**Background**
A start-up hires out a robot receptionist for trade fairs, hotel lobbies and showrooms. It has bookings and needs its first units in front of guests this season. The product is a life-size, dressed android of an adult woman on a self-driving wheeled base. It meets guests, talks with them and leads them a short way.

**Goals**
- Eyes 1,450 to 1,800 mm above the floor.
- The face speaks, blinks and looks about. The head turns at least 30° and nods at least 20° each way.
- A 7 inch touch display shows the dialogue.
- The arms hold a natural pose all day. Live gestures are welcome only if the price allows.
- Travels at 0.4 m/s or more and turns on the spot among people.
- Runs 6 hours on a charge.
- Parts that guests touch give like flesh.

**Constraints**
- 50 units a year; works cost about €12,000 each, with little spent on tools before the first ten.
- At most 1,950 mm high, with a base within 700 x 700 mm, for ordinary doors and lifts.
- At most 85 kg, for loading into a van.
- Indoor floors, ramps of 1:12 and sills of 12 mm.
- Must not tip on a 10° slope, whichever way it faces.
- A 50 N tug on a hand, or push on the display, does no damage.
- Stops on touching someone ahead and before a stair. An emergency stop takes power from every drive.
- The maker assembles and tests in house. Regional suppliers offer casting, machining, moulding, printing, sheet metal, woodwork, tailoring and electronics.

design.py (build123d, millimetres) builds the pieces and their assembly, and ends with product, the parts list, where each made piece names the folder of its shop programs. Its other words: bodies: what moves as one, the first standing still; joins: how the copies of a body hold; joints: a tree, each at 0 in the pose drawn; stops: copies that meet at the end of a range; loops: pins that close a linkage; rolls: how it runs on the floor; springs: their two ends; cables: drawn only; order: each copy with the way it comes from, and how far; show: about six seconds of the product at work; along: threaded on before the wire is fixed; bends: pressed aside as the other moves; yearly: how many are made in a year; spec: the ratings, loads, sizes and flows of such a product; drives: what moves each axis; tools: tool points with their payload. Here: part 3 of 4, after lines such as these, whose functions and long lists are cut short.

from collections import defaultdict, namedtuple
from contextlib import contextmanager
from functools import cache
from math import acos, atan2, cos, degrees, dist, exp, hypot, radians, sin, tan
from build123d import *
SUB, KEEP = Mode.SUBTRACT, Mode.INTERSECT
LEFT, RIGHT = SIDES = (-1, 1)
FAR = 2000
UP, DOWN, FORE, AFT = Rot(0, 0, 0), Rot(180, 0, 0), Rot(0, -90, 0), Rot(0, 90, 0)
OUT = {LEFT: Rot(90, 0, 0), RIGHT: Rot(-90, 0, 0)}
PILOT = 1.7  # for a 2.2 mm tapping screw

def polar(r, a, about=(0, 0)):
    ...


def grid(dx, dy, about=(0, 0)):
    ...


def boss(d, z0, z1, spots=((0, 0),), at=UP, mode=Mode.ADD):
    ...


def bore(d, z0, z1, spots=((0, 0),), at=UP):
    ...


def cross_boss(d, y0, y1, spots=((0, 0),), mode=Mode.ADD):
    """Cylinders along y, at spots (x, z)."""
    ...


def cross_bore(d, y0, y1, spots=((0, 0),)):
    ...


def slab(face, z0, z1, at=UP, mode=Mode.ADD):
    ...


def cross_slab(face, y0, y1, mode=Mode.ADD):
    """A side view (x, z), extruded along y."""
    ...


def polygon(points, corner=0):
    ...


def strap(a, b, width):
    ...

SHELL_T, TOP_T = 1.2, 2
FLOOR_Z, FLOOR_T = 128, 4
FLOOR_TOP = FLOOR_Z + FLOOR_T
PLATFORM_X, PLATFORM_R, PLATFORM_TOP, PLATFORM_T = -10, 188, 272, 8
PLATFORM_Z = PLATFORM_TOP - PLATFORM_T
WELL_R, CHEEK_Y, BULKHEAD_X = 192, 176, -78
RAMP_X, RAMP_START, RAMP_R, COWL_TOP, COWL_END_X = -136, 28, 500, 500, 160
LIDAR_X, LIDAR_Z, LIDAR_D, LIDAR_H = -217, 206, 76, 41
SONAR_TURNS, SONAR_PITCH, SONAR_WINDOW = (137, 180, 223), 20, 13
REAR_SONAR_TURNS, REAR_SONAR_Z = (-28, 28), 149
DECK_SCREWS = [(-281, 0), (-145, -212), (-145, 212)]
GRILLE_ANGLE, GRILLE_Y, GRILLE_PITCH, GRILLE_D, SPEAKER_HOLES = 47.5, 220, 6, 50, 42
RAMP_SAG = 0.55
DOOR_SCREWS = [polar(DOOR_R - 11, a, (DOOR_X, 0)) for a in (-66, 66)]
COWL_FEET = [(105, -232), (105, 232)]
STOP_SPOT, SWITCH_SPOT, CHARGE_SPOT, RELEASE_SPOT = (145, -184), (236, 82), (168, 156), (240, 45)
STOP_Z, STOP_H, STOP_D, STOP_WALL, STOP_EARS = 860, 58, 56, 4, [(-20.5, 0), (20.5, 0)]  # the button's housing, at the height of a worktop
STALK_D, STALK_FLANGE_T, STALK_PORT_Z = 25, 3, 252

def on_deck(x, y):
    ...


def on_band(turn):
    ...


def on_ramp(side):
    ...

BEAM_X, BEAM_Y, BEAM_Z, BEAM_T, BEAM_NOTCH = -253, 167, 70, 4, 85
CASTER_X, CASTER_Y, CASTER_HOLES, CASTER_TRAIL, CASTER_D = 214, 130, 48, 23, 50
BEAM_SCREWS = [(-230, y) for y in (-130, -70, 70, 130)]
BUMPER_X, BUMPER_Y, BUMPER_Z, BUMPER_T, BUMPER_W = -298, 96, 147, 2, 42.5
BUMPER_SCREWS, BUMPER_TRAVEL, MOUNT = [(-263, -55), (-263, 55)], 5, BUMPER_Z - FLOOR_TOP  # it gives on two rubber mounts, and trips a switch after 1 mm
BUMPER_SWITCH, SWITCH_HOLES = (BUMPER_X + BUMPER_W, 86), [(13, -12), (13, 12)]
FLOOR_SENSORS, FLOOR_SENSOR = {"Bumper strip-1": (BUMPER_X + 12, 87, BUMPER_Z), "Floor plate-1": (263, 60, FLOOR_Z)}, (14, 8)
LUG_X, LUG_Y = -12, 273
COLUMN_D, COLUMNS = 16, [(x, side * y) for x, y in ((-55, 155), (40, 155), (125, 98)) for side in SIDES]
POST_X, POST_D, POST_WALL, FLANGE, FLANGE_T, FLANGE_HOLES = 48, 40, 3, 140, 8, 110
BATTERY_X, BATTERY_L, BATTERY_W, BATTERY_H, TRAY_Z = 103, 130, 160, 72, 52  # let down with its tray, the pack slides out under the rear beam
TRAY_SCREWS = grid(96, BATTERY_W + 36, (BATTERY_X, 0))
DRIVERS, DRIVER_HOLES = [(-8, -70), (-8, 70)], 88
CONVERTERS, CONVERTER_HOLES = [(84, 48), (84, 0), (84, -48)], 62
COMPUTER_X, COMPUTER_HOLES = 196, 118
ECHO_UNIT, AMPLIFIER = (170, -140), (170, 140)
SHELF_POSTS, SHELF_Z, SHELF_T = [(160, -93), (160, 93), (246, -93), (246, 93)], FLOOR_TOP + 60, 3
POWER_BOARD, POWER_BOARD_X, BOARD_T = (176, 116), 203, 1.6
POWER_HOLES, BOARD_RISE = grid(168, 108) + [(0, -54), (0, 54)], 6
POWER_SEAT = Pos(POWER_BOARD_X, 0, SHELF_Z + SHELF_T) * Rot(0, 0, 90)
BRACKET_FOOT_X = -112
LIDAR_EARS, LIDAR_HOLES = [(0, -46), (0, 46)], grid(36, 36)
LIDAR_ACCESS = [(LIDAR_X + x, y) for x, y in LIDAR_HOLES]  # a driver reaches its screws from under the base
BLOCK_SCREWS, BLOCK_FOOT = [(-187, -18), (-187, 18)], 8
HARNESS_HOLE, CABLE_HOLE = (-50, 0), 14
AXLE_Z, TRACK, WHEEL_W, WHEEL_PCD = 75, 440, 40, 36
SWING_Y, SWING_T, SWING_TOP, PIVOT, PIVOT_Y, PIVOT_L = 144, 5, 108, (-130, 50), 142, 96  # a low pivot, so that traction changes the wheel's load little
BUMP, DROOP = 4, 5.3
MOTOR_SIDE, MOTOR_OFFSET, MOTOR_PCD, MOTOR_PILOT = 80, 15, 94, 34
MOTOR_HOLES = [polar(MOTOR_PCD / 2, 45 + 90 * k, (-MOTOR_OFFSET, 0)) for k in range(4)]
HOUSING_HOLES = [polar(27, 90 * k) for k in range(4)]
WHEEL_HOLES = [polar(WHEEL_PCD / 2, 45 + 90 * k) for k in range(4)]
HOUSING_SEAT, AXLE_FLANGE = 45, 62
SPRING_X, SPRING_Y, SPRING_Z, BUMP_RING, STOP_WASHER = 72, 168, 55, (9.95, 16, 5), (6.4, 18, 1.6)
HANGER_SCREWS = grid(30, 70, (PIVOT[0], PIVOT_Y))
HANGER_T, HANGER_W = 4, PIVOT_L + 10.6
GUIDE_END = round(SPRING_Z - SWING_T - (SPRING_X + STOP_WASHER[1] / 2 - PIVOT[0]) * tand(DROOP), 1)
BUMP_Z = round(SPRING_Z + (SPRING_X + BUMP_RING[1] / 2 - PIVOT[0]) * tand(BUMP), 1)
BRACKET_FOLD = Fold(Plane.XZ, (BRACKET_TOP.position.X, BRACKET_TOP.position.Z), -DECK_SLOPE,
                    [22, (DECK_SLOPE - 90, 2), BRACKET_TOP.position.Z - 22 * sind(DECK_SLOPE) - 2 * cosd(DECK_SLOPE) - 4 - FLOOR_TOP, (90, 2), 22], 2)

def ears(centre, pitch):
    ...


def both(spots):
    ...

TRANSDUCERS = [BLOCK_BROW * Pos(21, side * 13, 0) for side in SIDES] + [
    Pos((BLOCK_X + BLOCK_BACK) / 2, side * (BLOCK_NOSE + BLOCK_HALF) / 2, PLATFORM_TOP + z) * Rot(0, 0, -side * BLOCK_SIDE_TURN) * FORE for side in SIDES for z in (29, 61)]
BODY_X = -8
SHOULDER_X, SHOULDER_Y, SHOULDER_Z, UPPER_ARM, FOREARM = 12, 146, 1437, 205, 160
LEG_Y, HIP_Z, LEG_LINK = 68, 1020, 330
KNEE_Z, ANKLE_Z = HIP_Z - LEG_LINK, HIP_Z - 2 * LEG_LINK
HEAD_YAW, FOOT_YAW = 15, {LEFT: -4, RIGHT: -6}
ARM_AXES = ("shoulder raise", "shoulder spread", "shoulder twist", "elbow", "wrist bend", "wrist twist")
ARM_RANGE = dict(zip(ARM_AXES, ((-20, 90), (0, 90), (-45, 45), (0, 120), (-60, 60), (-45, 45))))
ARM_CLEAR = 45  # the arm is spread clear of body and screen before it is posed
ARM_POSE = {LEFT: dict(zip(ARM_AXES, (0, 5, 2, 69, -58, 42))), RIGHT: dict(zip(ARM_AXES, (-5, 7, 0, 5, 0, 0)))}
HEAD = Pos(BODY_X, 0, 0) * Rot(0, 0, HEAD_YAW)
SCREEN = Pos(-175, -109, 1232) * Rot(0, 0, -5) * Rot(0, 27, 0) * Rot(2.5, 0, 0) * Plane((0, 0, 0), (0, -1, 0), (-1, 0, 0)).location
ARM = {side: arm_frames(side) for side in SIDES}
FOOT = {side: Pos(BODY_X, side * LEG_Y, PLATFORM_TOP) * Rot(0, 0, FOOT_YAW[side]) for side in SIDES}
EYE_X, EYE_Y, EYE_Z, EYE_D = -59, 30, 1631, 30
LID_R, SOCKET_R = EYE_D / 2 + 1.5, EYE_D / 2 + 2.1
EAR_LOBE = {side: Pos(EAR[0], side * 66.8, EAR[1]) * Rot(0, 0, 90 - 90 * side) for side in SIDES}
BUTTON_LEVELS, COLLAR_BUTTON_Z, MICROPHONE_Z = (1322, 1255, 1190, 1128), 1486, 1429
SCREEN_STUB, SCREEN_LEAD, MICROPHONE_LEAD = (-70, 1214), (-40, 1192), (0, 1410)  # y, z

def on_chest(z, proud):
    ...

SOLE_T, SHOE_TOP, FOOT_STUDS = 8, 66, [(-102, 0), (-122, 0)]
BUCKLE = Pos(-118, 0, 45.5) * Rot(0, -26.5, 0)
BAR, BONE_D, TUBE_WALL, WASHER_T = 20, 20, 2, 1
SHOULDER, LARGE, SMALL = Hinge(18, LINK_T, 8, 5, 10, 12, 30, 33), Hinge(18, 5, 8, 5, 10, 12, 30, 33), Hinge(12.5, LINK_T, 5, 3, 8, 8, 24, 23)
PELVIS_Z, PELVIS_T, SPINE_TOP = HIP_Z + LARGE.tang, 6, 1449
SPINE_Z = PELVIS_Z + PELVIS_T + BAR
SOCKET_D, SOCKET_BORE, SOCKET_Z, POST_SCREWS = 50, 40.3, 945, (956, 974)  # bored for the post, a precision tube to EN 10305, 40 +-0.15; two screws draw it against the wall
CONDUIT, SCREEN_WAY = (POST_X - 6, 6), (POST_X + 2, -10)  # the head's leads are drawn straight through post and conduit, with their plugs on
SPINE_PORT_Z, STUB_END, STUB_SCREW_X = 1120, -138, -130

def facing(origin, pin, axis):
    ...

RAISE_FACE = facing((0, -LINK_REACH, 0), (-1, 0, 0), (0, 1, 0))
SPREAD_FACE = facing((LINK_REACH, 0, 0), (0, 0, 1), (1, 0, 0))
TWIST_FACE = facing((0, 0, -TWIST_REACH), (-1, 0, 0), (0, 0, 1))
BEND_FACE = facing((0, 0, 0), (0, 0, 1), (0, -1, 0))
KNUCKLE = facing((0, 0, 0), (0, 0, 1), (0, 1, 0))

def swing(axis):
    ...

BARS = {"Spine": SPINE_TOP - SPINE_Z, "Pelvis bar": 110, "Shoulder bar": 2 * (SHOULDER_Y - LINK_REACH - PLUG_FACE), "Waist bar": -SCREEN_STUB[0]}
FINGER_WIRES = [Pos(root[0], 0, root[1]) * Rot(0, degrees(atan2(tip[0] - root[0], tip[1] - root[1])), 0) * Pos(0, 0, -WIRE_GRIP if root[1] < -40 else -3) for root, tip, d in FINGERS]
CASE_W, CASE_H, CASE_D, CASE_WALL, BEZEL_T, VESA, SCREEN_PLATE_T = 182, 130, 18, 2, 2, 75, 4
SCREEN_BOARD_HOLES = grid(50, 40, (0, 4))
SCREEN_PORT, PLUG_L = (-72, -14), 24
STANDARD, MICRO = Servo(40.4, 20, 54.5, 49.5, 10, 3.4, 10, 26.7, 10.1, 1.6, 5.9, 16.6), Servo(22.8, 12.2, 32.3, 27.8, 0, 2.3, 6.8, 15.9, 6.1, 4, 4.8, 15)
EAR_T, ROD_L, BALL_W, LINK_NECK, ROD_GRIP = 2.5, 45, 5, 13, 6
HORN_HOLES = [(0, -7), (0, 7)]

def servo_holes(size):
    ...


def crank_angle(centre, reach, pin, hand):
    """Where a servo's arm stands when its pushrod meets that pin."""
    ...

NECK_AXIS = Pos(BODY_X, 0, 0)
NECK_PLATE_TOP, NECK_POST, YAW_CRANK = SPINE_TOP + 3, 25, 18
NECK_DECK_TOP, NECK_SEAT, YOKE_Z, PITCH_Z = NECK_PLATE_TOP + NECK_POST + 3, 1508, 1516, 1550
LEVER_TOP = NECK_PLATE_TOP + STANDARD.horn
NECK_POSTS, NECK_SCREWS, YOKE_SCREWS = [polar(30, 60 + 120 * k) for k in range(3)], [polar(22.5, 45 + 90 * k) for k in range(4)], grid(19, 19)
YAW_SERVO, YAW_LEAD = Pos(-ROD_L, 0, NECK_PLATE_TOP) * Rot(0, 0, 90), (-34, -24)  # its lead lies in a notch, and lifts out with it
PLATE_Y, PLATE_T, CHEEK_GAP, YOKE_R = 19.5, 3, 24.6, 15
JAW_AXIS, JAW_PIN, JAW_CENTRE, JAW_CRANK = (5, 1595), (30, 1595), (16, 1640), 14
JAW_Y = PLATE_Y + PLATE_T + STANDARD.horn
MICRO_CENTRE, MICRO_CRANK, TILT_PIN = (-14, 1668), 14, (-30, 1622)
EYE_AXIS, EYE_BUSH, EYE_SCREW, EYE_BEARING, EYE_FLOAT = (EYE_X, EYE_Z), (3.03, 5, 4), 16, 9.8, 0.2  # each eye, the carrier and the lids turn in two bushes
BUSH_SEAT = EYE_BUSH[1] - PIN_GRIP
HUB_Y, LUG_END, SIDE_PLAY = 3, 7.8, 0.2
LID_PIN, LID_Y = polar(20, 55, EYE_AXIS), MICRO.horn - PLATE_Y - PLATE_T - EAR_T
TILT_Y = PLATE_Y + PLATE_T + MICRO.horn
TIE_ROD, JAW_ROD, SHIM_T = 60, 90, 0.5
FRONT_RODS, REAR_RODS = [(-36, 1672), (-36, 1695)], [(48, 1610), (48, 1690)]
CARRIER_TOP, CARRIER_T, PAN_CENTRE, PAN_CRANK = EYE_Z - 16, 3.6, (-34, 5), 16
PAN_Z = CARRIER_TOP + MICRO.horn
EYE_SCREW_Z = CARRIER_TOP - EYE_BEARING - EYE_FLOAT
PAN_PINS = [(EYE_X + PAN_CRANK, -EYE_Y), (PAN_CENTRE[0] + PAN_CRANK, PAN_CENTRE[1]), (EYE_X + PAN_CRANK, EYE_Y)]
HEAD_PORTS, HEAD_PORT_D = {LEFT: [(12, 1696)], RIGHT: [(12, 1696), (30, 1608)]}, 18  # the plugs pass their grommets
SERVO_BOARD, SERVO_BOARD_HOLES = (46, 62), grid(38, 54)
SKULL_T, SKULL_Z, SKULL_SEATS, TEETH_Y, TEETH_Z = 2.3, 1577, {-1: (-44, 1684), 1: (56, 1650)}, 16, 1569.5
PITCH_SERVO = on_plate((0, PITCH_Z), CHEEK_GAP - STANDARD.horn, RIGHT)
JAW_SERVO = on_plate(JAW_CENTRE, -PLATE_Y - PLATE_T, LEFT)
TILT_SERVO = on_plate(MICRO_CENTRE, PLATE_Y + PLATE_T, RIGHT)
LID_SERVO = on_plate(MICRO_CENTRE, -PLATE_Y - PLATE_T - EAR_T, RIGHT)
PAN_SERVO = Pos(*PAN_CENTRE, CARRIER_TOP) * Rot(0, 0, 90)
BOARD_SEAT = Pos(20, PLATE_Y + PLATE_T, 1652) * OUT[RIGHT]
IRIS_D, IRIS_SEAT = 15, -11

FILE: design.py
def make_iris():
    with BuildPart() as iris:
        Sphere(EYE_D / 2)
        boss(IRIS_D, -20, IRIS_SEAT, at=AFT, mode=KEEP)
    return iris.part


def make_eyelids():
    def sector(r, a0, a1):
        return polygon([EYE_AXIS, *[polar(r, a, EYE_AXIS) for a in (a0, (a0 + a1) / 2, a1)]])
    eyes, fork = [Pos(EYE_X, side * EYE_Y, EYE_Z) * OUT[LEFT] for side in SIDES], LUG_END + SIDE_PLAY
    with BuildPart() as lids:
        with Locations(*eyes):
            Sphere(LID_R)
        cross_boss(19, -EYE_Y, EYE_Y, [EYE_AXIS])
        cross_slab(sector(30, 85, 165), -EYE_Y - 13, EYE_Y + 13, KEEP)
        cross_slab(sector(30, 60, 110), -fork, fork, SUB)
        cross_bore(11, -fork, fork, [EYE_AXIS])
        for side in SIDES:
            cross_boss(9, side * fork, side * 13.5, [EYE_AXIS])
        cross_slab(strap(EYE_AXIS, LID_PIN, 6), LID_Y - 4.5, LID_Y)
        with Locations(*eyes):
            Sphere(EYE_D / 2 + 0.5, mode=SUB)
        cross_bore(BUSH_SEAT, -20, 20, [EYE_AXIS])
        cross_bore(PILOT, -20, 0, [LID_PIN])
    return lids.part


def make_pan_link():
    with BuildPart() as link:
        for end in PAN_PINS[::2]:
            slab(strap(end, PAN_PINS[1], 7.6), PAN_Z + 0.2, PAN_Z + 1.7)
        bore(3.2, 0, FAR, PAN_PINS[::2])
        slab(strap(*ears(PAN_PINS[1], 1), 3.2), 0, FAR, mode=SUB)  # a slot, so that three cranks cannot bind
    return link.part


# ---------------------------------------------------------------- Places and order of assembly

PLACES, BODIES, OPEN_GROUPS = defaultdict(list), defaultdict(list, base=[]), [([], "base")]
JOINS, JOINTS, STOPS, LOOPS, SPRINGS, DRIVES, BENDS = ([] for _ in range(7))
X, Y, Z = Vector(1, 0, 0), Vector(0, 1, 0), Vector(0, 0, 1)
SCREW_KINDS = {"Cap": "ISO4762", "Button": "ISO7380", "Pan": "ISO7045", "Tapping": "TAPPING"}
SCREWS = {}


def point(place, at=(0, 0, 0)):
    return list((place * Pos(at)).position)


def heading(place, way=Z):
    return list((place * Pos(way)).position - place.position)


def over(spots, z, at=UP, turn=UP):
    return [at * Pos(x, y, z) * turn for x, y in spots]


def across(spots, y, side, at=UP):
    return [at * Pos(x, y, z) * OUT[side] for x, z in spots]


def copy_of(name, place, body=None):
    PLACES[name].append(place)
    copy = f"{name}-{len(PLACES[name])}"
    BODIES[body or OPEN_GROUPS[-1][1]].append(copy)
    return copy


def step(copies, frame, *moves):
    """The moves lead out of the place, in that frame; what has none is a garment."""
    if len(moves) == 1:
        way = {"from": heading(frame, moves[0].normalized()), "travel": moves[0].length}
    else:
        way = {"path": [heading(frame, move) for move in moves]} if moves else {"in_place": "opened"}
    OPEN_GROUPS[-1][0].append({"put": copies, **way})
    return copies


def put(name, place=UP, *moves, body=None, **joins):
    copy, = step([copy_of(name, place, body)], place, *moves)
    for kind, others in joins.items():
        JOINS.extend([copy, other, kind] for other in ([others] if isinstance(others, str) else others))
    return copy


def put_all(name, places, *moves, **more):
    return [put(name, place, *moves, **more) for place in places]


def screw(kind, d, length, places, *moves, body=None, lock=False):
    name = f"{kind} screw {'M' * (kind != 'Tapping')}{d}x{length}" + " with thread lock" * lock
    SCREWS[name] = SCREW_KINDS[kind], d, length
    return put_all(name, places, *(moves or [Z * (length + 3)]), body=body)


@contextmanager
def group(name, frame, *moves, body=None):
    OPEN_GROUPS.append(([], body or OPEN_GROUPS[-1][1]))
    yield
    OPEN_GROUPS[-2][0].append({"group": name, "steps": OPEN_GROUPS.pop()[0]})
    step(["@" + name], frame, *moves)


def hinge(name, on, moves, place, span=None, pose=0, **more):
    JOINTS.append({"name": name, "type": "hinge", "on": on, "moves": moves, "at": point(place), "axis": heading(place), **more})
    if span:
        JOINTS[-1]["range"] = [end - pose for end in span]


def stops(*pairs):
    STOPS.extend({"joint": JOINTS[-1]["name"], "at": end, "between": pair} for end, pair in zip(JOINTS[-1]["range"], pairs))


def bearing(number, place, move, shaft_body, seat_body=None, pressed_on=None, glued_in=None):
    inner, outer = step([copy_of(f"Bearing {number} inner ring", place, shaft_body), copy_of(f"Bearing {number} outer ring", place, seat_body)], place, move)
    JOINS.extend(join for join in ([inner, pressed_on, "press"], [outer, glued_in, "glue"]) if join[1])
    return inner


HANDS = {LEFT: "left", RIGHT: "right"}


def fit_drive(side):
    """It hangs on screws that are driven from below, and comes out without the shell coming off."""
    hand = HANDS[side]
    arm_body, wheel_body = f"{hand} swing arm", f"{hand} wheel"
    hub, = across([(0, AXLE_Z)], side * SWING_Y, side)
    pivot, = across([PIVOT], side * PIVOT_Y, side)
    strut = Pos(SPRING_X, side * SPRING_Y)
    guide = put("Spring guide", strut, Z * -40)
    screw("Cap", 6, 16, [strut * Pos(0, 0, FLOOR_TOP)], lock=True)
    buffer = put("Bump ring", strut * Pos(0, 0, BUMP_Z), Z * -60, press=guide)
    spring = put("Suspension spring", strut * Pos(0, 0, SPRING_Z), Z * -130)
    with group(f"{hand} drive", UP, Z * -140, body=arm_body):
        arm = put(f"Swing arm {hand}", UP, Z)
        tube = put("Pivot tube", pivot * Pos(0, 0, -PIVOT_L / 2), Z * 100, weld=arm)
        put_all("Pivot bush", [pivot * end * Pos(0, 0, PIVOT_L / 2) for end in (UP, DOWN)], Z * 20, press=tube)
        with group(f"{hand} hub", hub, Z * 50):  # each bearing is pressed on by its inner ring
            put("Wheel housing", hub, Z)
            race = bearing(6805, hub * Pos(0, 0, HOUSING_SEAT - 7), Z * -60, wheel_body)
            axle = put("Wheel axle", hub, Z * 70, body=wheel_body, press=race)
            put("Wheel bearing spacer", hub * Pos(0, 0, 7), Z * -50)
            bearing(6805, hub, Z * -20, wheel_body, pressed_on=axle)
            put("Circlip 25", hub * Pos(0, 0, -1.35), Z * -15, body=wheel_body, snap=axle)
            put("Motor pilot ring", hub, Z * -15)
        screw("Cap", 4, 10, over(HOUSING_HOLES, 6, hub), Z * 75, lock=True)
        motor = hub * Pos(0, 0, -SWING_T)
        unit = step([copy_of("Gearmotor", motor), copy_of("Gearmotor shaft", motor, wheel_body)], motor, Z * -50)
        screw("Cap", 5, 16, over(MOTOR_HOLES, 0, hub), lock=True)
        with group(f"{hand} wheel", hub, Z * 50, body=wheel_body):
            put("Drive wheel", hub, Z)
            put("Tyre", hub * Pos(0, 0, TRACK / 2 - SWING_Y), Z * 60)  # it comes bonded to its wheel
        screw("Cap", 5, 12, over(WHEEL_HOLES, AXLE_FLANGE + 6, hub), body=wheel_body, lock=True)
        put("Pivot hanger", Pos(PIVOT[0], side * PIVOT_Y), Z * 100, body="base")
        pin = put("Pivot pin", pivot * Pos(0, 0, HANGER_W / 2), Z * 130, body="base")
        put("Circlip 10", pivot * Pos(0, 0, -HANGER_W / 2 - 1.25), Z * -15, body="base", snap=pin)
    screw("Cap", 4, 10, over([(x, side * y) for x, y in HANGER_SCREWS], FLOOR_Z - HANGER_T, turn=DOWN), Z * 110, lock=True)
    washer = put("Large washer M6", strut * Pos(0, 0, GUIDE_END) * DOWN, Z * 40)
    screw("Button", 6, 12, [strut * Pos(0, 0, GUIDE_END - STOP_WASHER[2]) * DOWN], lock=True)
    hinge(f"{hand} suspension", "base", arm_body, Pos(pivot.position) * OUT[RIGHT], (-BUMP, DROOP))
    stops([arm, buffer], [arm, washer])
    hinge(wheel_body, arm_body, wheel_body, Pos(0, side * (SWING_Y + HOUSING_SEAT / 2), AXLE_Z) * OUT[LEFT])
    SPRINGS.append({"copy": spring, "from": [arm_body, point(strut, (0, 0, SPRING_Z))], "to": ["base", point(strut, (0, 0, FLOOR_Z))]})
    DRIVES.append({"joint": wheel_body, "by": unit, "rated": 8, "peak": 16, "speed": 360, "brake": True})  # the drivers ramp at 0.5 m/s2, and back at 0.1 m/s


def fit_caster_beam(end, way):
    turn = Rot(0, 0, 90 + 90 * way)
    with group(f"{end} caster beam", UP, Z * -140):
        put("Caster beam", turn, Z)
        for side, hand in HANDS.items():
            name, seat = f"{end} {hand} caster", Pos(way * CASTER_X, side * CASTER_Y, BEAM_Z)
            axle = seat * Pos(CASTER_TRAIL, 0, CASTER_D / 2 - BEAM_Z) * OUT[LEFT]
            step([copy_of("Caster plate", seat), copy_of("Caster fork", seat, name), copy_of("Caster wheel", axle, name + " wheel")], seat, Z * -40)
            screw("Button", 6, 8, over(grid(CASTER_HOLES, CASTER_HOLES), -2, seat, DOWN), Z * 80, lock=True)
            hinge(name, "base", name, seat * Pos(0, 0, -9))
            hinge(name + " wheel", name, name + " wheel", axle)
    screw("Cap", 6, 10, over(BEAM_SCREWS, FLOOR_TOP, turn), lock=True)

def fit_chassis():
    put("Floor plate", UP, Z)
    put("Grommet 36", Pos(0, 0, FLOOR_Z), Z * 20)
    put_all("Column", over(COLUMNS, 0), Z * 20)
    screw("Button", 6, 16, over(COLUMNS, FLOOR_Z, turn=DOWN))
    for side in SIDES:
        fit_drive(side)
    for end, way in (("front", -1), ("rear", 1)):
        fit_caster_beam(end, way)
    with group("battery in its tray", UP, Z * -140):
        put("Battery tray", UP, Z)
        battery = put("Battery", Pos(BATTERY_X, 0, TRAY_Z), Z * 100)
        put("Battery strap", Pos(BATTERY_X, 0, TRAY_Z + BATTERY_H / 2 - 1), tie=[battery, "Battery tray-1"])
        put_all("Battery pad", over(both([(BATTERY_X, BATTERY_W / 2 - 20)]), TRAY_Z + BATTERY_H), Z * 20, glue=battery)
    put_all("Washer M4", over(TRAY_SCREWS, FLOOR_Z - 2, turn=DOWN), Z * 100)
    screw("Cap", 4, 8, over(TRAY_SCREWS, FLOOR_Z - 2.8, turn=DOWN), Z * 100, lock=True)
    modules = [("Motor driver", at, DRIVER_HOLES) for at in DRIVERS] + [(f"Converter {volts} V", at, CONVERTER_HOLES) for volts, at in zip((5, 12, 6), CONVERTERS)]
    modules += [("Ultrasonic controller", ECHO_UNIT, CONVERTER_HOLES), ("Audio amplifier", AMPLIFIER, CONVERTER_HOLES), ("Navigation computer", (COMPUTER_X, 0), COMPUTER_HOLES)]
    for name, at, holes in modules:
        put(name, Pos(*at, FLOOR_TOP), Z * 150)
        screw("Button", 4, 8, over(ears(at, holes), FLOOR_TOP + 4), Z * 60)
    put_all("Standoff M4x60", over(SHELF_POSTS, FLOOR_TOP), Z * 60)
    put("Board tray", UP, Z * 90)
    screw("Button", 4, 8, over(SHELF_POSTS, SHELF_Z + SHELF_T))
    fit_board("Power board", POWER_SEAT, POWER_HOLES)
    put_all("Rubber mount", over(BUMPER_SCREWS, FLOOR_TOP), Z * 30)
    for seat in over(both([BUMPER_SWITCH]), FLOOR_TOP):
        put("Bumper switch", seat, Z * 30)
        screw("Button", 3, 6, over(SWITCH_HOLES, 2, seat), Z * 30)
    put("Bumper strip", UP, Z * 30)
    screw("Button", 4, 6, over(BUMPER_SCREWS, BUMPER_Z + BUMPER_T))
    for carrier, (x, y, z) in FLOOR_SENSORS.items():
        put_all("Floor sensor", over(both([(x, y)]), z), Z * -30, glue=carrier)
    for side in SIDES:
        x, y = DECK_SCREWS[2]
        with group(f"{HANDS[side]} deck bracket", UP, Z * 80):
            bracket = put("Deck bracket", Pos(0, side * y), Z)
            put("Clinch nut M4", on_deck(x, side * y) * Pos(0, 0, -SHELL_T - BRACKET_FOLD.t) * DOWN, Z * 10, press=bracket)
        screw("Button", 4, 6, [Pos(BRACKET_FOOT_X, side * y, FLOOR_TOP + BRACKET_FOLD.t)])
    with group("lidar seat", UP, Z * 60):
        seat = put("Lidar seat", Pos(LIDAR_X, 0), Z)
        put("Insert M4", on_deck(*DECK_SCREWS[0]) * Pos(0, 0, -SHELL_T), Z * 15, press=seat)  # inserts are knurled and melted in
    screw("Button", 4, 8, over(LIDAR_EARS, FLOOR_TOP + 4, Pos(LIDAR_X + 14, 0)))


def fit_lidar():
    """It goes in, and comes out, with shell and figure in place."""
    put("Lidar", Pos(LIDAR_X, 0, LIDAR_Z), Z * 16, X * -130)
    screw("Cap", 3, 8, over(LIDAR_ACCESS, LIDAR_Z - 3, turn=DOWN), Z * 150)


def fit_board(name, seat, holes):
    put_all("Standoff M3x6", over(holes, 0, seat), Z * 20)
    put(name, seat * Pos(0, 0, BOARD_RISE), Z * 30)
    screw("Button", 3, 6, over(holes, BOARD_RISE + BOARD_T, seat))


def fit_shell():
    with group("shell", UP, Z * 200):
        deck = put("Deck", UP, Z)
        band = put("Nose band", UP, Z * -120, weld=deck)
        walls, skirts, ramps = [], [], []
        for side, hand in HANDS.items():
            skirts.append(put(f"Side skirt {hand}", UP, Y * side * 80, weld=band))
            walls.append(put(f"Cowl side {hand}", UP, Y * side * 80, weld=skirts[-1]))
            ramps.append(put(f"Ramp {hand}", UP, Z * 400, weld=[walls[-1], deck]))
            put("Cheek", Pos(0, side * (CHEEK_Y + SHELL_T / 2)), Y * -side * 80, Z * 100, weld=[ramps[-1], deck])
            put("Cowl foot", Pos(0, 0, FLOOR_TOP + FLOOR_T / 2) * (UP if side == RIGHT else DOWN), Z * -side * 20, weld=skirts[-1])
        tail = put("Rear skirt", UP, X * 80, weld=skirts)
        well = put("Well wall", UP, Z * 320, weld=ramps)
        top = put("Cowl top", UP, Z * 40, weld=[well, *walls, *ramps])
        put_all("Clinch nut M4", over(DOOR_SCREWS, COWL_TOP - TOP_T, turn=DOWN), Z * 10, press=top)
        for side in SIDES:
            seat, holes = on_ramp(side) * Pos(0, 0, -SHELL_T), grid(SPEAKER_HOLES, SPEAKER_HOLES)
            put("Speaker", seat, Z * -60)
            screw("Button", 3, 10, over(holes, RAMP_SAG, on_ramp(side)))
            put_all("Lock nut M3", over(holes, -3, seat, DOWN), Z * 30)
        put("Rocker switch", Pos(*SWITCH_SPOT, COWL_TOP), Z * 40, snap=top)
        put("Charge socket", Pos(*CHARGE_SPOT, COWL_TOP), Z * 40)
        put("Brake release button", Pos(*RELEASE_SPOT, COWL_TOP), Z * 40)
        put_all("Panel nut M16", over([CHARGE_SPOT, RELEASE_SPOT], COWL_TOP - TOP_T, turn=DOWN), Z * 40)
    for side in SIDES:
        lug = Pos(LUG_X, side * LUG_Y, FLOOR_TOP) * Rot(0, 0, 90 - 90 * side)
        put("Side lug", lug, Z * 30)
        screw("Cap", 3, 8, over(ears((0, 0), 40), 4, lug), Z * 30)
    screw("Button", 4, 8, over(COWL_FEET, FLOOR_Z, turn=DOWN) + [on_deck(x, y) for x, y in DECK_SCREWS])
    for turn in SONAR_TURNS:
        fit_sonar(turn, band, Y * -30, Z * 60)
    for turn in REAR_SONAR_TURNS:
        fit_sonar(turn, tail, Y * 30, Z * 60)


def fit_sonar(turn, wall, *moves):
    with group(f"sonar at {turn}", on_band(turn), *moves):
        holder = put("Sonar holder", on_band(turn), Z, glue=wall)
        put("Sonar", on_band(turn), Z * -20, glue=holder)


def fit_stop_stalk():
    """It stands on the floor plate, and the cowl top only steadies it."""
    foot, stop = Pos(*STOP_SPOT, FLOOR_TOP), Pos(*STOP_SPOT, STOP_Z)
    put("Stalk grommet", Pos(*STOP_SPOT, COWL_TOP - TOP_T), Z * 20)
    with group("stop stalk", UP, Z * 400):
        stalk = put("Stop stalk", foot, Z)
        put("Stalk foot", foot, Z * -20, weld=stalk)
        put("Stalk flange", stop * Pos(0, 0, -STOP_H), Z * 20, weld=stalk)
        with group("stop button in its housing", UP, Z * 30):
            housing = put("Stop housing", stop, Z)
            put_all("Insert M4", over(STOP_EARS, -STOP_H, stop, DOWN), Z * 15, press=housing)
            collar, head = step([copy_of("Stop button collar", stop), copy_of("Stop button head", stop, "stop button")], stop, Z * 30)
            put("Panel nut M22", stop * Pos(0, 0, -STOP_WALL) * DOWN, Z * 60)
            put("Stop button contacts", stop, Z * -60)
        screw("Button", 4, 8, over(STOP_EARS, -STOP_H - STALK_FLANGE_T, stop, DOWN))
    screw("Button", 6, 16, over([STOP_SPOT], FLOOR_Z, turn=DOWN))
    JOINTS.append({"name": "stop button", "type": "slide", "on": "base", "moves": "stop button", "at": point(stop, (0, 0, 10)), "axis": [0, 0, -1], "range": [0, 5], "holds_by": [collar, head]})


def fit_door():
    with group("door", UP, Z * 15, X * 200):
        door = put("Rear door", UP, Z)
        put("Door lip", UP, Z * 20, weld=door)
        put("Door tab", UP, X * -20, weld=door)
    screw("Button", 4, 8, over(DOOR_SCREWS, COWL_TOP + SHELL_T))


# A hinge of the skeleton, along z of its face: pin leaf, friction washer, slotted leaf, disc spring, bolt head.
SLOT_LEAF = Pos(0, 0, WASHER_T / 2) * Rot(0, 0, 180)
# Bore, outside, thickness and height as set, at three quarters of their travel: 9, 4.5 and 1 N m of friction. A nested pair is drawn as one
DISC_SPRINGS = {"Disc spring pair": (8.2, 16, 1.8, 1.89), "Disc spring A16": (8.2, 16, 0.9, 0.99), "Disc spring A10": (5.2, 10, 0.5, 0.56)}


def pin_leaf(size):
    return Pos(0, 0, -size.t - WASHER_T / 2)


def prepare_hinge(size, face, leaf):
    pin = put(f"Stop pin {size.pin}x{size.pin_l}", face * Pos(size.pin_r, 0, 4 - size.pin_l), Z * 12, press=leaf)
    return pin, put(f"Friction washer M{size.bolt}", face * Pos(0, 0, -WASHER_T / 2), Z * 8)


def bolt_hinge(size, face, spring, length, body, nut=True):
    top = face * Pos(0, 0, size.t + WASHER_T / 2)
    if spring and size is LARGE:  # the elbow leaf is too soft for the edge of the spring
        put("Washer M8", top, Z * 30, body=body)
        top *= Pos(0, 0, 1.6)
    if spring:
        put(spring, top, Z * 30, body=body)
    screw("Cap", size.bolt, length, [top * Pos(0, 0, DISC_SPRINGS[spring][-1] if spring else 0)], body=body, lock=not nut)
    if nut:
        put(f"Lock nut M{size.bolt}", face * pin_leaf(size) * DOWN, Z * 20, body=body)


def fit_arm(side, plug):
    hand, arm = HANDS[side], ARM[side]
    turned, wrist_turned = Rot(0, 0, 90 - 90 * side), Rot(0, 0, 90 + 90 * side)
    links = ["base"] + [f"{hand} {link}" for link in ("inner shoulder", "outer shoulder", "upper arm", "forearm", "wrist", "hand")]
    faces = [raise_face(side), arm.raised * turned * SPREAD_FACE, arm.upper * turned * TWIST_FACE, arm.elbow * KNUCKLE, arm.wrist * wrist_turned * BEND_FACE,
             arm.hand * wrist_turned * facing((0, 0, WASHER_T / 2), Y, Z)]
    fixed, slotted = [None] * 6, [None] * 6
    fixed[0] = prepare_hinge(SHOULDER, faces[0], plug)
    slotted[0] = put("Inner shoulder link", arm.raised * turned, Y * 30, body=links[1])
    bolt_hinge(SHOULDER, faces[0], "Disc spring pair", 20, links[0], nut=False)
    with on_body(links[1]):
        fixed[1] = prepare_hinge(SHOULDER, faces[1] * Rot(0, 0, swing("shoulder spread") / 2), slotted[0])
    with group(f"{hand} arm", arm.raised * turned, X * 5, Y * 120, body=links[3]):
        tube = put("Upper arm tube", arm.elbow * Pos(0, 0, LARGE.tang), Z)
        top = put("Shoulder plug", faces[2] * Pos(0, 0, -WASHER_T / 2), Z * 20, weld=tube)
        leaf = put("Pin leaf", faces[3] * pin_leaf(LARGE), X * -20, weld=tube)
        put("Upper arm skin", arm.upper, X * 60, overmould=tube)
        fixed[2], fixed[3] = prepare_hinge(SHOULDER, faces[2], top), prepare_hinge(LARGE, faces[3], leaf)
        slotted[1] = slotted[2] = put("Outer shoulder link", arm.spread * turned, Z * 20, body=links[2])
        bolt_hinge(SHOULDER, faces[2], "Disc spring pair", 20, links[3], nut=False)
        with group(links[4], faces[3], Z * 60, body=links[4]):
            tube = put("Forearm tube", arm.wrist * Pos(0, 0, SMALL.tang), Z)
            slotted[3] = put("Elbow leaf", arm.fore * KNUCKLE * SLOT_LEAF, X * -20, weld=tube)
            leaf = put("Wrist leaf", faces[4] * pin_leaf(SMALL), X * -20, weld=tube)
            put("Forearm skin", arm.fore, X * 60, overmould=tube)
            fixed[4] = prepare_hinge(SMALL, faces[4], leaf)
        bolt_hinge(LARGE, faces[3], "Disc spring A16", 25, links[3])
        with group(links[6], faces[4], Z * 60, body=links[6]):
            top = put("Wrist plug", faces[5] * Pos(0, 0, -WASHER_T / 2), Z)
            palm = put("Palm plate", arm.hand, Z * -20, weld=top)
            wires = put_all("Finger wire", [arm.hand * place for place in FINGER_WIRES], Y * 20, solder=palm)
            put("Hand", arm.hand, Z * -150, overmould=[top, palm, *wires])
            fixed[5] = prepare_hinge(SMALL, faces[5], top)
            slotted[4] = slotted[5] = put("Wrist link", arm.bent * wrist_turned, Z * 20, body=links[5])
            bolt_hinge(SMALL, faces[5], "Disc spring A10", 12, links[6], nut=False)
        bolt_hinge(SMALL, faces[4], "Disc spring A10", 16, links[4])
    bolt_hinge(SHOULDER, faces[1], "Disc spring pair", 20, links[1])
    senses = (side, 1, side, 1, side, side)
    for k, axis in enumerate(ARM_AXES):
        pin, washer = fixed[k]
        hinge(f"{hand} {axis}", links[k], links[k + 1], faces[k] * (UP if senses[k] > 0 else DOWN), ARM_RANGE[axis], ARM_POSE[side][axis], holds_by=[washer, slotted[k]])
        stops([slotted[k], pin], [slotted[k], pin])
        if k != 1:
            JOINTS[-1]["after"] = {f"{hand} shoulder spread": ARM_CLEAR}


@contextmanager
def on_body(body):
    OPEN_GROUPS.append((OPEN_GROUPS[-1][0], body))
    yield
    OPEN_GROUPS.pop()


def raise_face(side):
    return ARM[side].shoulder * Rot(0, sum(ARM_RANGE["shoulder raise"]) / 2, 0) * Rot(0, 0, 90 - 90 * side) * RAISE_FACE


def fit_leg(side, leaf):
    """Hip, knee and ankle are pinned upright."""
    hand, plumb = HANDS[side], Pos(BODY_X, side * LEG_Y)
    hip, knee, ankle = (plumb * Pos(0, 0, z) * KNUCKLE for z in (HIP_Z, KNEE_Z, ANKLE_Z))

    def link(top, bottom):
        tube = put("Leg tube", Pos(bottom.position) * Pos(0, 0, LARGE.tang), Z)
        put("Lock leaf", top * SLOT_LEAF, X * -20, weld=tube)
        prepare_hinge(LARGE, bottom, put("Pin leaf", bottom * pin_leaf(LARGE), X * -20, weld=tube))
        return tube
    prepare_hinge(LARGE, hip, leaf)
    with group(f"{hand} leg", UP, Y * 4, X * -200):
        thigh = link(hip, knee)
        with group(f"{hand} shin", knee, Z * 40):
            link(knee, ankle)
        bolt_hinge(LARGE, knee, None, 25, "base")
        with group(f"{hand} foot", ankle, Z * 80):
            plate = put("Foot plate", FOOT[side], Z)
            put("Lock leaf", ankle * SLOT_LEAF, X * -20, weld=plate)
            put("Foot", FOOT[side], Z * -80, overmould=plate)
        bolt_hinge(LARGE, ankle, None, 25, "base")
        foam = put_all("Leg padding", [plumb, plumb * Rot(0, 0, 180)], X * -200, glue=thigh)
        put("Leg skin", plumb, Z * 750, overmould=foam)
    bolt_hinge(LARGE, hip, None, 25, "base")


def fit_body():
    plate = put("Pelvis plate", UP, Z)
    put("Post socket", Pos(POST_X, 0), Z * -20, weld=plate)
    hips = put_all("Pin leaf", over(both([(BODY_X, LEG_Y)]), HIP_Z, turn=KNUCKLE * pin_leaf(LARGE)), X * -20, weld=plate)
    bar = put("Pelvis bar", Pos(BODY_X, -BARS["Pelvis bar"] / 2, SPINE_Z - BAR / 2) * OUT[RIGHT], Y * -20, weld=plate)
    spine = put("Spine", Pos(BODY_X, 0, SPINE_Z), Z * 20, weld=bar)
    waist = put("Waist bar", Pos(BODY_X, -BAR / 2, SCREEN_STUB[1]) * OUT[LEFT], Z * 20, weld=spine)
    socket = put("Screen socket", Pos(BODY_X - BAR / 2, *SCREEN_STUB) * FORE, Z * 20, weld=waist)
    yoke = put("Shoulder bar", Pos(SHOULDER_X, -BARS["Shoulder bar"] / 2, SHOULDER_Z) * OUT[RIGHT], X * 20, weld=spine)
    plugs = put_all("Shoulder plug", [raise_face(side) * Pos(0, 0, -WASHER_T / 2) for side in SIDES], Z * 20, weld=yoke)
    conduit = put("Conduit", Pos(*CONDUIT, PELVIS_Z + PELVIS_T), Z * 20, weld=plate)
    put("Neck plate", NECK_AXIS, Z * 20, weld=[spine, conduit])
    for side, leaf in zip(SIDES, hips):
        fit_leg(side, leaf)
    foam = [put("Front padding", UP, X * -200, glue=spine), put("Rear padding", UP, X * 200, glue=spine)]
    put("Torso skin", UP, Z * 500, overmould=[*foam, socket, yoke])
    for side, plug in zip(SIDES, plugs):
        fit_arm(side, plug)


# Pushrod axes: servo, its seat, its arm's reach, the driven pin, the side that the arm stands on, the carrying and the driven body.
# A servo's peak is its stall torque through the linkage's least ratio, and it is rated at half of that.
Linkage = namedtuple("Linkage", "servo seat reach pin hand on drives")
LINKAGES = {"neck yaw": Linkage("Yaw servo", NECK_AXIS * YAW_SERVO, YAW_CRANK, HEAD * Pos(0, YAW_CRANK, LEVER_TOP), 1, "base", "neck"),
            "jaw": Linkage("Jaw servo", HEAD * JAW_SERVO, JAW_CRANK, *across([JAW_PIN], -JAW_Y, LEFT, HEAD), 1, "head", "jaw"),
            "eye tilt": Linkage("Micro servo", HEAD * TILT_SERVO, MICRO_CRANK, *across([TILT_PIN], TILT_Y, RIGHT, HEAD), 1, "head", "eye carrier"),
            "eyelids": Linkage("Micro servo", HEAD * LID_SERVO, MICRO_CRANK, *across([LID_PIN], LID_Y, RIGHT, HEAD), -1, "head", "eyelids")}
SERVO_UNITS = {}


def crank_of(axis):
    link = LINKAGES[axis]
    return link.seat * Rot(0, 0, crank_angle((0, 0), link.reach, point(link.seat.inverse() * link.pin)[:2], link.hand))


def crank_pin(axis):
    link = LINKAGES[axis]
    return crank_of(axis) * Pos(link.reach, 0, (MICRO if link.servo == "Micro servo" else STANDARD).horn)


def fit_servo(axis, way=1):
    link = LINKAGES[axis]
    SERVO_UNITS[axis] = step([copy_of(link.servo, link.seat), copy_of(link.servo + " arm", crank_of(axis), axis + " crank")], link.seat, Z * way * 40)
    kind, d, length, size = ("Pan", 2, 5, MICRO) if link.servo == "Micro servo" else ("Button", 3, 6, STANDARD)
    screw(kind, d, length, over(servo_holes(size), EAR_T * (way > 0), link.seat, UP if way > 0 else DOWN))


def fit_pushrod(axis):
    link, far = LINKAGES[axis], crank_pin(axis)
    line = facing(link.pin.position, far.position - link.pin.position, heading(link.pin)) * Pos(0, 0, BALL_W / 2)
    with group(axis + " pushrod", line, Z * 15, body=axis + " rod"):
        put("Pushrod", line * Pos(LINK_NECK - ROD_GRIP, 0) * AFT, Z)
        for end, body in ((line, link.drives), (line * Pos(ROD_L, 0) * Rot(0, 0, 180), axis + " crank")):
            step([copy_of("Ball link socket", end), copy_of("Ball link ball", end, body)], end, X * -15)
    screw(*(("Pan", 2, 8) if link.drives == "neck" else ("Tapping", 2.2, 9.5)), [link.pin * Pos(0, 0, BALL_W)], body=link.drives, lock=link.drives == "neck")


def close_linkage(axis, pivot, span, pose, rated, peak, speed):
    link, pin = LINKAGES[axis], crank_pin(axis)
    screw("Pan", 2, 8, [pin * Pos(0, 0, BALL_W)], body=axis + " crank", lock=True)
    hinge(axis, link.on, link.drives, pivot, span, pose)
    hinge(axis + " crank", link.on, axis + " crank", link.seat * Pos(0, 0, 8))
    hinge(axis + " rod", axis + " crank", axis + " rod", pin * Pos(0, 0, BALL_W / 2))
    LOOPS.append({"between": [axis + " rod", link.drives], "at": point(link.pin, (0, 0, BALL_W / 2)), "axis": heading(link.pin)})
    DRIVES.append({"joint": axis, "by": SERVO_UNITS[axis], "rated": rated, "peak": peak, "speed": speed})


def fit_neck():
    fit_servo("neck yaw")
    put_all("Standoff M3x25", over(NECK_POSTS, NECK_PLATE_TOP, NECK_AXIS), Z * 30)
    with group("neck bearing", UP, Z * 60):  # each bearing is pressed on by its inner ring
        put("Neck housing", NECK_AXIS, Z)
        race = bearing(6804, NECK_AXIS * Pos(0, 0, NECK_SEAT - 7), Z * -40, "neck")
        shaft = put("Neck shaft", HEAD, Z * 70, body="neck", press=race)
        put("Neck bearing spacer", NECK_AXIS * Pos(0, 0, NECK_DECK_TOP + 7), Z * -50)
        bearing(6804, NECK_AXIS * Pos(0, 0, NECK_DECK_TOP), Z * -40, "neck", pressed_on=shaft)
        put("Neck deck", NECK_AXIS, Z * -30)
        screw("Cap", 3, 8, over(NECK_SCREWS, NECK_DECK_TOP + 5, NECK_AXIS), Z * 40)
        put("Neck sleeve", HEAD * Pos(0, 0, LEVER_TOP), Z * -40, body="neck")
        with group("yaw lever", UP, Z * -30, body="neck"):
            put("Yaw lever", HEAD, Z)
            fit_pushrod("neck yaw")
        put("Thin nut M16", HEAD * Pos(0, 0, LEVER_TOP - 3) * DOWN, Z * 20, body="neck")
    screw("Cap", 3, 8, over(NECK_POSTS, NECK_DECK_TOP, NECK_AXIS), Z * 50)
    close_linkage("neck yaw", HEAD * Pos(0, 0, NECK_DECK_TOP + 14), (-35, 35), HEAD_YAW, 1.6, 3.2, 60)
    put("Neck yoke", HEAD, Z * 20, body="neck")
    screw("Cap", 3, 8, over(YOKE_SCREWS, YOKE_Z + 3, HEAD), Z * 60, body="neck", lock=True)
    put("Neck skin", UP, Z * 150)  # tacked to the shoulders with silicone; its soft rim folds under the chin in a deep nod


def fit_eyes():
    bracket = put("Eye bracket", HEAD, Z)
    with group("eye carrier", HEAD, Z * -40, body="eye carrier"):
        carrier = put("Eye carrier", HEAD, Z)
        bushes = [*over(both([(EYE_X, EYE_Y)]), CARRIER_TOP, HEAD), *over(both([(EYE_X, EYE_Y)]), CARRIER_TOP - EYE_BEARING, HEAD, DOWN), *[across([EYE_AXIS], side * LUG_END, side, HEAD)[0] for side in SIDES]]
        put_all("Eye bush", [end * Pos(0, 0, -EYE_BUSH[2]) for end in bushes], Z * 45, press=carrier)
        seat = HEAD * PAN_SERVO
        unit = step([copy_of("Micro servo", seat), copy_of("Pan servo arm", seat * Rot(0, 0, -90), "eye pan crank")], seat, Z * 40)
        screw("Tapping", 2.2, 6.5, over(servo_holes(MICRO), EAR_T, seat), Z * 25)
    with group("eyelids", HEAD, Z * 2, X * -90, body="eyelids"):
        lids = put("Eyelids", HEAD, Z)
        put_all("Eye bush", [across([EYE_AXIS], side * (LUG_END + SIDE_PLAY), side, HEAD)[0] for side in SIDES], Z * 45, press=lids)
        fit_pushrod("eyelids")
    put("Dowel 3x24", *across([EYE_AXIS], -12, RIGHT, HEAD), Z * 60, press=bracket)
    for side, hand in HANDS.items():
        eye = HEAD * Pos(EYE_X, side * EYE_Y, EYE_Z)
        with group(f"{hand} eye", HEAD, X * 13.5, Y * side * 50, body=f"{hand} eye"):
            gimbal = put("Eye gimbal", eye, Z)
            ball = put("Eyeball", eye, X * -30, glue=gimbal)
            put("Iris", eye, X * -10, glue=ball)
        put("Shoulder screw 3x16", HEAD * Pos(EYE_X, side * EYE_Y, EYE_SCREW_Z) * DOWN, Z * 30, body=f"{hand} eye")
        hinge(f"{hand} eye", "eye carrier", f"{hand} eye", HEAD * Pos(EYE_X, side * EYE_Y, CARRIER_TOP - 2))
    put("Pan link", HEAD, X * 60, body="pan link")
    pins = over(PAN_PINS, PAN_Z + 1, HEAD)
    for pin, body in zip(pins, ("left eye", "eye pan crank", "right eye")):
        put("Pan crank screw" if body == "eye pan crank" else "Shoulder screw 3x2", pin * Pos(0, 0, 1), Z * 15, body=body)
    hinge("eye pan", "eye carrier", "eye pan crank", seat * Pos(0, 0, 8), (-25, 25))
    hinge("pan link", "left eye", "pan link", pins[0])
    LOOPS.append({"between": ["pan link", "right eye"], "at": point(pins[2]), "axis": [0, 0, 1]})
    LOOPS.append({"between": ["pan link", "eye pan crank"], "at": point(pins[1]), "axis": [0, 0, 1], "type": "slot", "along": heading(HEAD, X)})
    DRIVES.append({"joint": "eye pan", "by": unit, "rated": 0.17, "peak": 0.34, "speed": 200})


def fit_head():
    rods = FRONT_RODS + REAR_RODS
    with group("head mechanism", UP, Z * 120, body="head"):
        plate = put("Head plate left", HEAD, Z)
        put("Clinch nut M4", *across([(0, PITCH_Z)], -PLATE_Y - PLATE_T, LEFT, HEAD), Z * 10, press=plate)
        put_all("Head grommet", across(HEAD_PORTS[LEFT], -PLATE_Y, LEFT, HEAD), Z * 15)
        fit_servo("jaw")
        fit_servo("eyelids", -1)
        put("Rear block", HEAD, Y * 50)
        with group("eye unit", HEAD, X * -80):
            fit_eyes()
        close_linkage("eyelids", *across([EYE_AXIS], 0, LEFT, HEAD), (0, 45), 0, 0.19, 0.38, 300)
        put("Jaw spacer long", *across([JAW_AXIS], -PLATE_Y, RIGHT, HEAD), Z * 50)
        with group("right head plate", HEAD, Y * 80):
            put("Head plate right", HEAD, Z)
            put_all("Head grommet", across(HEAD_PORTS[RIGHT], PLATE_Y, RIGHT, HEAD), Z * 15)
            seat = HEAD * PITCH_SERVO
            put_all("Servo spacer", over(servo_holes(STANDARD), EAR_T, seat), Z * -20)
            unit = step([copy_of("Pitch servo", seat), copy_of("Pitch servo disc", seat, "neck")], seat, Z * -40)
            screw("Cap", 3, 16, over(servo_holes(STANDARD), 0, seat, DOWN), Z * 50, lock=True)
            fit_servo("eye tilt")
            fit_board("Servo board", HEAD * BOARD_SEAT, SERVO_BOARD_HOLES)
        put_all("Tie rod", across(rods, TIE_ROD / 2, RIGHT, HEAD), Z * 70)
        for side in SIDES:
            put_all("Lock nut M4", across(rods, side * (PLATE_Y + PLATE_T), side, HEAD), Z * 30)
        fit_pushrod("eye tilt")
        close_linkage("eye tilt", *across([EYE_AXIS], 0, RIGHT, HEAD), (-15, 15), 0, 0.35, 0.7, 200)
        with group("jaw", HEAD, Z * -90, body="jaw"):
            jaw = put("Jaw", HEAD, Z)
            for side in SIDES:
                bearing(624, *across([JAW_AXIS], side * (JAW_Y - 5), side, HEAD), Z * -15, "head", glued_in=jaw)
        for side in SIDES:
            put("Jaw spacer short", *across([JAW_AXIS], side * (PLATE_Y + PLATE_T), side, HEAD), X * 70)
        put("Jaw axle", *across([JAW_AXIS], JAW_ROD / 2, RIGHT, HEAD), Z * 100)
        for side in SIDES:
            put("Shim ring", *across([JAW_AXIS], side * JAW_Y, side, HEAD), Z * 15)
            put("Lock nut M4", *across([JAW_AXIS], side * (JAW_Y + SHIM_T), side, HEAD), Z * 15)
        fit_pushrod("jaw")
        close_linkage("jaw", *across([JAW_AXIS], 0, LEFT, HEAD), (0, 12), 0, 0.9, 1.8, 150)
        idler, = across([(0, PITCH_Z)], -PLATE_Y - PLATE_T - 2, LEFT, HEAD)
    put("Shim ring", idler, Z * 20, body="head")
    bearing(624, idler * Pos(0, 0, SHIM_T), Z * 20, "head", "neck", glued_in="Neck yoke-1")
    screw("Button", 4, 10, [idler * Pos(0, 0, SHIM_T + 5)], Z * 25, body="head", lock=True)
    screw("Button", 3, 5, across([(x, PITCH_Z) for z, x in HORN_HOLES], CHEEK_GAP + 3, RIGHT, HEAD), Z * 20, body="neck", lock=True)
    for fitting in OPEN_GROUPS[-1][0][-5:]:
        fitting["aside"] = {"Neck skin-1": [0, 0, -12]}
    hinge("neck pitch", "neck", "head", *across([(0, PITCH_Z)], 0, LEFT, HEAD), (-27, 27))
    DRIVES.append({"joint": "neck pitch", "by": unit, "rated": 1.6, "peak": 3.2, "speed": 45})
    with on_body("head"):
        for way, name in ((-1, "Front skull"), (1, "Rear skull")):
            x, z = SKULL_SEATS[way]
            put(name, HEAD, X * way * 120)
            screw("Tapping", 2.9, 9.5, over(both([(x + way * 2.5, 10)]), z, HEAD, AFT if way > 0 else FORE), Z * 60)
        face = put("Face skin", HEAD, X * -130, snap="Front skull-1")
        for side, hand in HANDS.items():
            put(f"Lashes {hand}", HEAD, X * -30, glue=face)  # silicone adhesive
            put("Earring", HEAD * EAR_LOBE[side], Y * 20, press=face)  # its stud is pushed through the soft skin
        BENDS.append([face, jaw])


def fit_screen():
    port, = over([SCREEN_PORT], -CASE_D, SCREEN, DOWN)
    with group("screen", UP, X * -120):
        plate = put("Screen plate", SCREEN, Z)
        put("Screen stem", UP, X * 30, weld=plate)
        with group("screen case", SCREEN, Z * 30):
            case = put("Screen case", SCREEN, Z)
            put_all("Insert M4", over(grid(VESA, VESA), -CASE_D, SCREEN, DOWN), Z * 15, press=case)
            put("Lead socket", port, Z * 20)
            put("Panel nut M8", port * Pos(0, 0, -CASE_WALL) * DOWN, Z * 25)
            put("Screen computer", SCREEN * Pos(0, 0, 5 - CASE_D), Z * 30)
            screw("Tapping", 2.2, 6.5, over(SCREEN_BOARD_HOLES, 5 + BOARD_T - CASE_D, SCREEN), Z * 25)
            with group("display in its bezel", SCREEN, Z * 20):
                bezel = put("Bezel", SCREEN, Z, glue=case)  # with adhesive tape, which lets go when warmed
                put("Display", SCREEN, Z * -15, glue=bezel)
        screw("Button", 4, 10, over(grid(VESA, VESA), -CASE_D - SCREEN_PLATE_T, SCREEN, DOWN))
        put("Lead plug", port, Z * 10)
    screw("Button", 4, 16, across([(STUB_SCREW_X, SCREEN_STUB[1])], SCREEN_STUB[0] + BONE_D / 2, RIGHT), lock=True)


def dress():
    for k, (side, hand) in enumerate(HANDS.items(), 1):
        put(f"Elbow pad {hand}", ARM[side].elbow, body=f"{hand} upper arm", glue=f"Upper arm tube-{k}")
        put(f"Shoulder pad {hand}", ARM[side].upper, body=f"{hand} upper arm", glue=f"Shoulder plug-{k + 2}")
    put("Skirt", rests="Torso skin-1")
    blouse = put("Blouse", rests="Neck skin-1")
    put("Collar", sew=blouse)
    placket = put("Placket", sew=blouse)
    put("Blouse button", on_chest(COLLAR_BUTTON_Z, -0.8), Z * 20, sew=placket)
    put("Microphone", on_chest(MICROPHONE_Z, -0.8), Z * 20, sew=placket)
    coat = put("Waistcoat", rests=blouse)
    put_all("Waistcoat button", [on_chest(z, 0) for z in BUTTON_LEVELS], Z * 20, sew=coat)
    put("Wig", HEAD, body="head")
    put("Ringlet", HEAD, body="head")
    for k, (side, hand) in enumerate(HANDS.items(), 1):
        arm = ARM[side]
        put(f"Upper sleeve {hand}", arm.upper, body=f"{hand} upper arm")
        put(f"Lower sleeve {hand}", arm.fore, body=f"{hand} forearm")
        glove = put(f"Glove {hand}", arm.hand, body=f"{hand} hand")
        BENDS.append([glove, f"Wrist leaf-{k}"])


def fit_figure():
    with group("figure on its deck", UP, Z * 300):
        deck = put("Load deck", UP, Z)
        put("Well seal", UP, Z * 20, glue=deck)
        put("Deck grommet", Pos(*HARNESS_HOLE, PLATFORM_Z), Z * 20)
        with group("post", UP, Z * -820):
            post = put("Post", Pos(POST_X, 0), Z)
            put("Post flange", Pos(POST_X, 0, PLATFORM_Z), Z * -20, weld=post)
        screw("Cap", 8, 16, over(grid(FLANGE_HOLES, FLANGE_HOLES, (POST_X, 0)), PLATFORM_Z - FLANGE_T, turn=DOWN), lock=True)
        with group("sensor block", UP, Z * 30):
            housing = put("Sensor block", UP, Z)
            put_all("Transducer", TRANSDUCERS, Z * 20, glue=housing)
        screw("Cap", 3, 14, over(BLOCK_SCREWS, PLATFORM_TOP + BLOCK_FOOT))
        with group("body", UP, Z * 110, X * -300):
            fit_body()
            for side in SIDES:
                put("Sole", FOOT[side], Z * -20)
                put("Shoe", FOOT[side])
                put("Buckle", FOOT[side] * BUCKLE, Z * 20)
        for side in SIDES:
            put_all("Large washer M5", over(FOOT_STUDS, -PLATFORM_T, FOOT[side], DOWN), Z * 20)
            screw("Cap", 5, 25, over(FOOT_STUDS, -PLATFORM_T - 1.2, FOOT[side], DOWN), lock=True)  # the soles take up the scatter of the legs; the post carries
        screw("Button", 6, 8, [Pos(POST_X + SOCKET_D / 2, 0, z) * AFT for z in POST_SCREWS], lock=True)
    screw("Button", 6, 16, over(COLUMNS, PLATFORM_TOP), Z * 260)


for stage in (fit_chassis, fit_shell, fit_figure, fit_lidar, fit_stop_stalk, fit_door, fit_neck, fit_head, dress, fit_screen):
    stage()


# ---------------------------------------------------------------- Cables
# A servo's lead is a flat ribbon of three 22 AWG cores, given by its thickness.

POWER_TERMINALS = {"left drive": (-64, 47), "right drive": (-48, 47), "6 V": (-32, 47), "12 V": (23, 47), "5 V": (38, 47), "battery": (68, 47),
                   "computer": (-50, -51), "stop": (-16, -51), "left brake": (14, -51), "right brake": (28, -51), "release": (41, -51), "switch": (53, -51), "charger": (68, -49)}
SERVO_PLUGS = {"eyelids": (-9, -24), "eye tilt": (0, -24), "jaw": (9, -24), "eye pan": (-9, 24), "neck pitch": (0, 24), "neck yaw": (9, 24), "6 V": (16, 10), "data": (-18, 10)}

def cable(d, *stations):
    """Stations are (point, direction, body); without a direction the cable runs on smoothly, and without a body it lies on the base."""
    stations = [(*s, None, "base")[:3] if len(s) == 1 else (*s, "base")[:3] for s in [s if isinstance(s[0], (tuple, list)) else (s,) for s in stations]]
    points = [Vector(*s[0]) for s in stations]
    ways = [s[1] or points[min(k + 1, len(points) - 1)] - points[max(k - 1, 0)] for k, s in enumerate(stations)]
    return {"d": d, "finish": "black rubber", "through": [[s[2], list(p), list(Vector(*way).normalized())] for s, p, way in zip(stations, points, ways)]}


def terminal(name):
    return point(POWER_SEAT, (*POWER_TERMINALS[name], BOARD_RISE + BOARD_T)), Z


def in_head(x, y, z, way=None, body="head"):
    return point(HEAD, (x, y, z)), way and heading(HEAD, way), body


def servo_plug(name):
    return point(HEAD * BOARD_SEAT, (*SERVO_PLUGS[name], BOARD_RISE + BOARD_T)), heading(HEAD, -Y), "head"


def to_the_head(u, y):
    """Up post and conduit, in which it slides as the head moves, and behind the neck's bearing."""
    return [*[((CONDUIT[0] + u, CONDUIT[1] + y, z), Z) for z in (250, NECK_PLATE_TOP)], in_head(26 + u, y - 3, 1514, Z, "neck"), in_head(28 + y, 0, 1588, Z), in_head(30 + y, PLATE_Y + 1, 1608 + u, Y)]


def to_the_screen(u):
    y, z = SCREEN_LEAD[0] + u, SCREEN_LEAD[1]
    plug = point(SCREEN, (SCREEN_PORT[0] - u / 2, SCREEN_PORT[1], -CASE_D - PLUG_L)), heading(SCREEN)
    return [((BODY_X - 13, u, z), -X), ((BODY_X - 27 - u, y / 2, z), -Y), ((BODY_X - 42, y, z), -X), ((-113, y, z), -X), plug]


def base_cables():
    face_x, back_x, converter_top = COMPUTER_X - COMPUTER_HOLES / 2 + 6, COMPUTER_X + COMPUTER_HOLES / 2 - 6, FLOOR_TOP + 22

    def from_the_nose(y):
        return (-78, y, 168), (40, y, 168), (face_x, y, 168)
    yield cable(7, terminal("battery"), ((130, 60, 230), -X - Y / 2), (50, 8, 195), ((8, 0, 140), -Z), ((8, 0, 124), -Z), ((BATTERY_X - BATTERY_L / 2, 0, 96), X))
    (x, y), low = STOP_SPOT, STALK_PORT_Z - 2
    yield cable(4, terminal("stop"), (235, -110, low), ((x + 17, y, low), -X), ((x, y, low + 17), Z), ((x, y, STOP_Z - 47), Z))
    for name, spot_xy, depth in (("switch", SWITCH_SPOT, 20), ("charger", CHARGE_SPOT, 14), ("release", RELEASE_SPOT, 33)):
        yield cable(4, terminal(name), ((*spot_xy, COWL_TOP - depth), Z))
    yield cable(3, terminal("computer"), ((266, -50, 216), X), ((277, -45, 200), -Z), ((back_x, -40, 165), -X))
    yield cable(2.5, ((CHARGE_SPOT[0] + 4, CHARGE_SPOT[1], COWL_TOP - 14), -Z), ((210, 115, 195), -Z), ((215, 55, 158), -Y))
    for volts, (x, y) in zip((5, 12, 6), CONVERTERS):
        yield cable(4, terminal(f"{volts} V"), ((135, POWER_TERMINALS[f"{volts} V"][0], 220), -X), ((x + 18, y + 6, converter_top), -Z))
    yield cable(4, (CONVERTERS[1][0] + CONVERTER_HOLES / 2 - 6, 12, 144), (face_x, 12, 144))
    for (x, y), side in zip((ECHO_UNIT, AMPLIFIER), SIDES):
        yield cable(4, (x + 12, side * 55, 144), (x + 12, y - side * 22, 144))
    yield cable(4, ((LIDAR_X, 0, LIDAR_Z), -Z), (-190, 0, 176), *from_the_nose(-22))
    yield cable(2.5, (point(on_band(180), (-5, 0, -14)), Y), (-240, 48, 185), *from_the_nose(22))
    for side, hand in HANDS.items():
        yield cable(5, terminal(f"{hand} drive"), (128, side * 25 - 45, 236), (70, side * 82, 180), ((30, side * 82, 148), -X))
        yield cable(3, terminal(f"{hand} brake"), ((235, 20 + side * 7, 238), -X), (140, side * 60, 240), (70, side * 90, 185), ((30, side * 90, 148), -X))
        yield cable(6, ((-MOTOR_OFFSET - 8, side * 30, AXLE_Z + 28), Z + X - Y * side), ((-6, side * 8, 130), Z), ((-8, side * 42, 152), Y * side))
        yield cable(3, (face_x, side * 44, 168), (60, side * 54, 166), ((30, side * 56, 152), -X))
        front, rear = on_band(180 - side * (180 - SONAR_TURNS[0])), on_band(side * REAR_SONAR_TURNS[1])
        yield cable(2.5, (point(front, (0, 0, -17)), heading(front, -Z)), (-150, side * 70, 172), *from_the_nose(side * 30))
        yield cable(2.5, (point(rear, (0, 0, -17)), heading(rear, -Z)), ((232, side * 85, REAR_SONAR_Z), Y * -side), (232, side * 55, REAR_SONAR_Z))
        yield cable(2.5, ((BUMPER_SWITCH[0] + 30, side * BUMPER_SWITCH[1], BUMPER_Z), X), (-150, side * 70, 164), *from_the_nose(side * 34))
        (x, y, z), size = FLOOR_SENSORS["Bumper strip-1"], FLOOR_SENSOR[0] / 2
        yield cable(2, ((x + size, side * (y - 4), z - 4), X), ((-250, side * 70, z - 4), X), (-150, side * 64, 160), *from_the_nose(side * 26))
        x, y, z = FLOOR_SENSORS["Floor plate-1"]
        yield cable(2, ((x + size, side * y, z - 5), X), ((282, side * (y - 3), 140), Z), ((back_x, side * 48, 155), -X))
        speaker = point(on_ramp(side), (0, 0, -24 - SHELL_T)), heading(on_ramp(side), -Z)
        yield cable(3, speaker, *[((85, y, 246), Y) for y in (-120, 60) if side == LEFT], ((AMPLIFIER[0] - CONVERTER_HOLES / 2 + 6, AMPLIFIER[1] + side * 8, 145), X))
    for k, place in enumerate(TRANSDUCERS):
        u, y = polar(1.8, 60 * k)
        yield cable(1.6, (point(place, (0, 0, -11)), heading(place, -Z)), (-168, y, PLATFORM_TOP + 14 + u), ((-125, y, PLATFORM_TOP + 4 + u), X), ((-66, y, PLATFORM_TOP + 10 + u), X),
                    ((HARNESS_HOLE[0] + u, y, PLATFORM_Z + 3), -Z), (30, y - 110, 195 + u), ((ECHO_UNIT[0] - CONVERTER_HOLES / 2 + 6, ECHO_UNIT[1] + y, 145 + u), X))
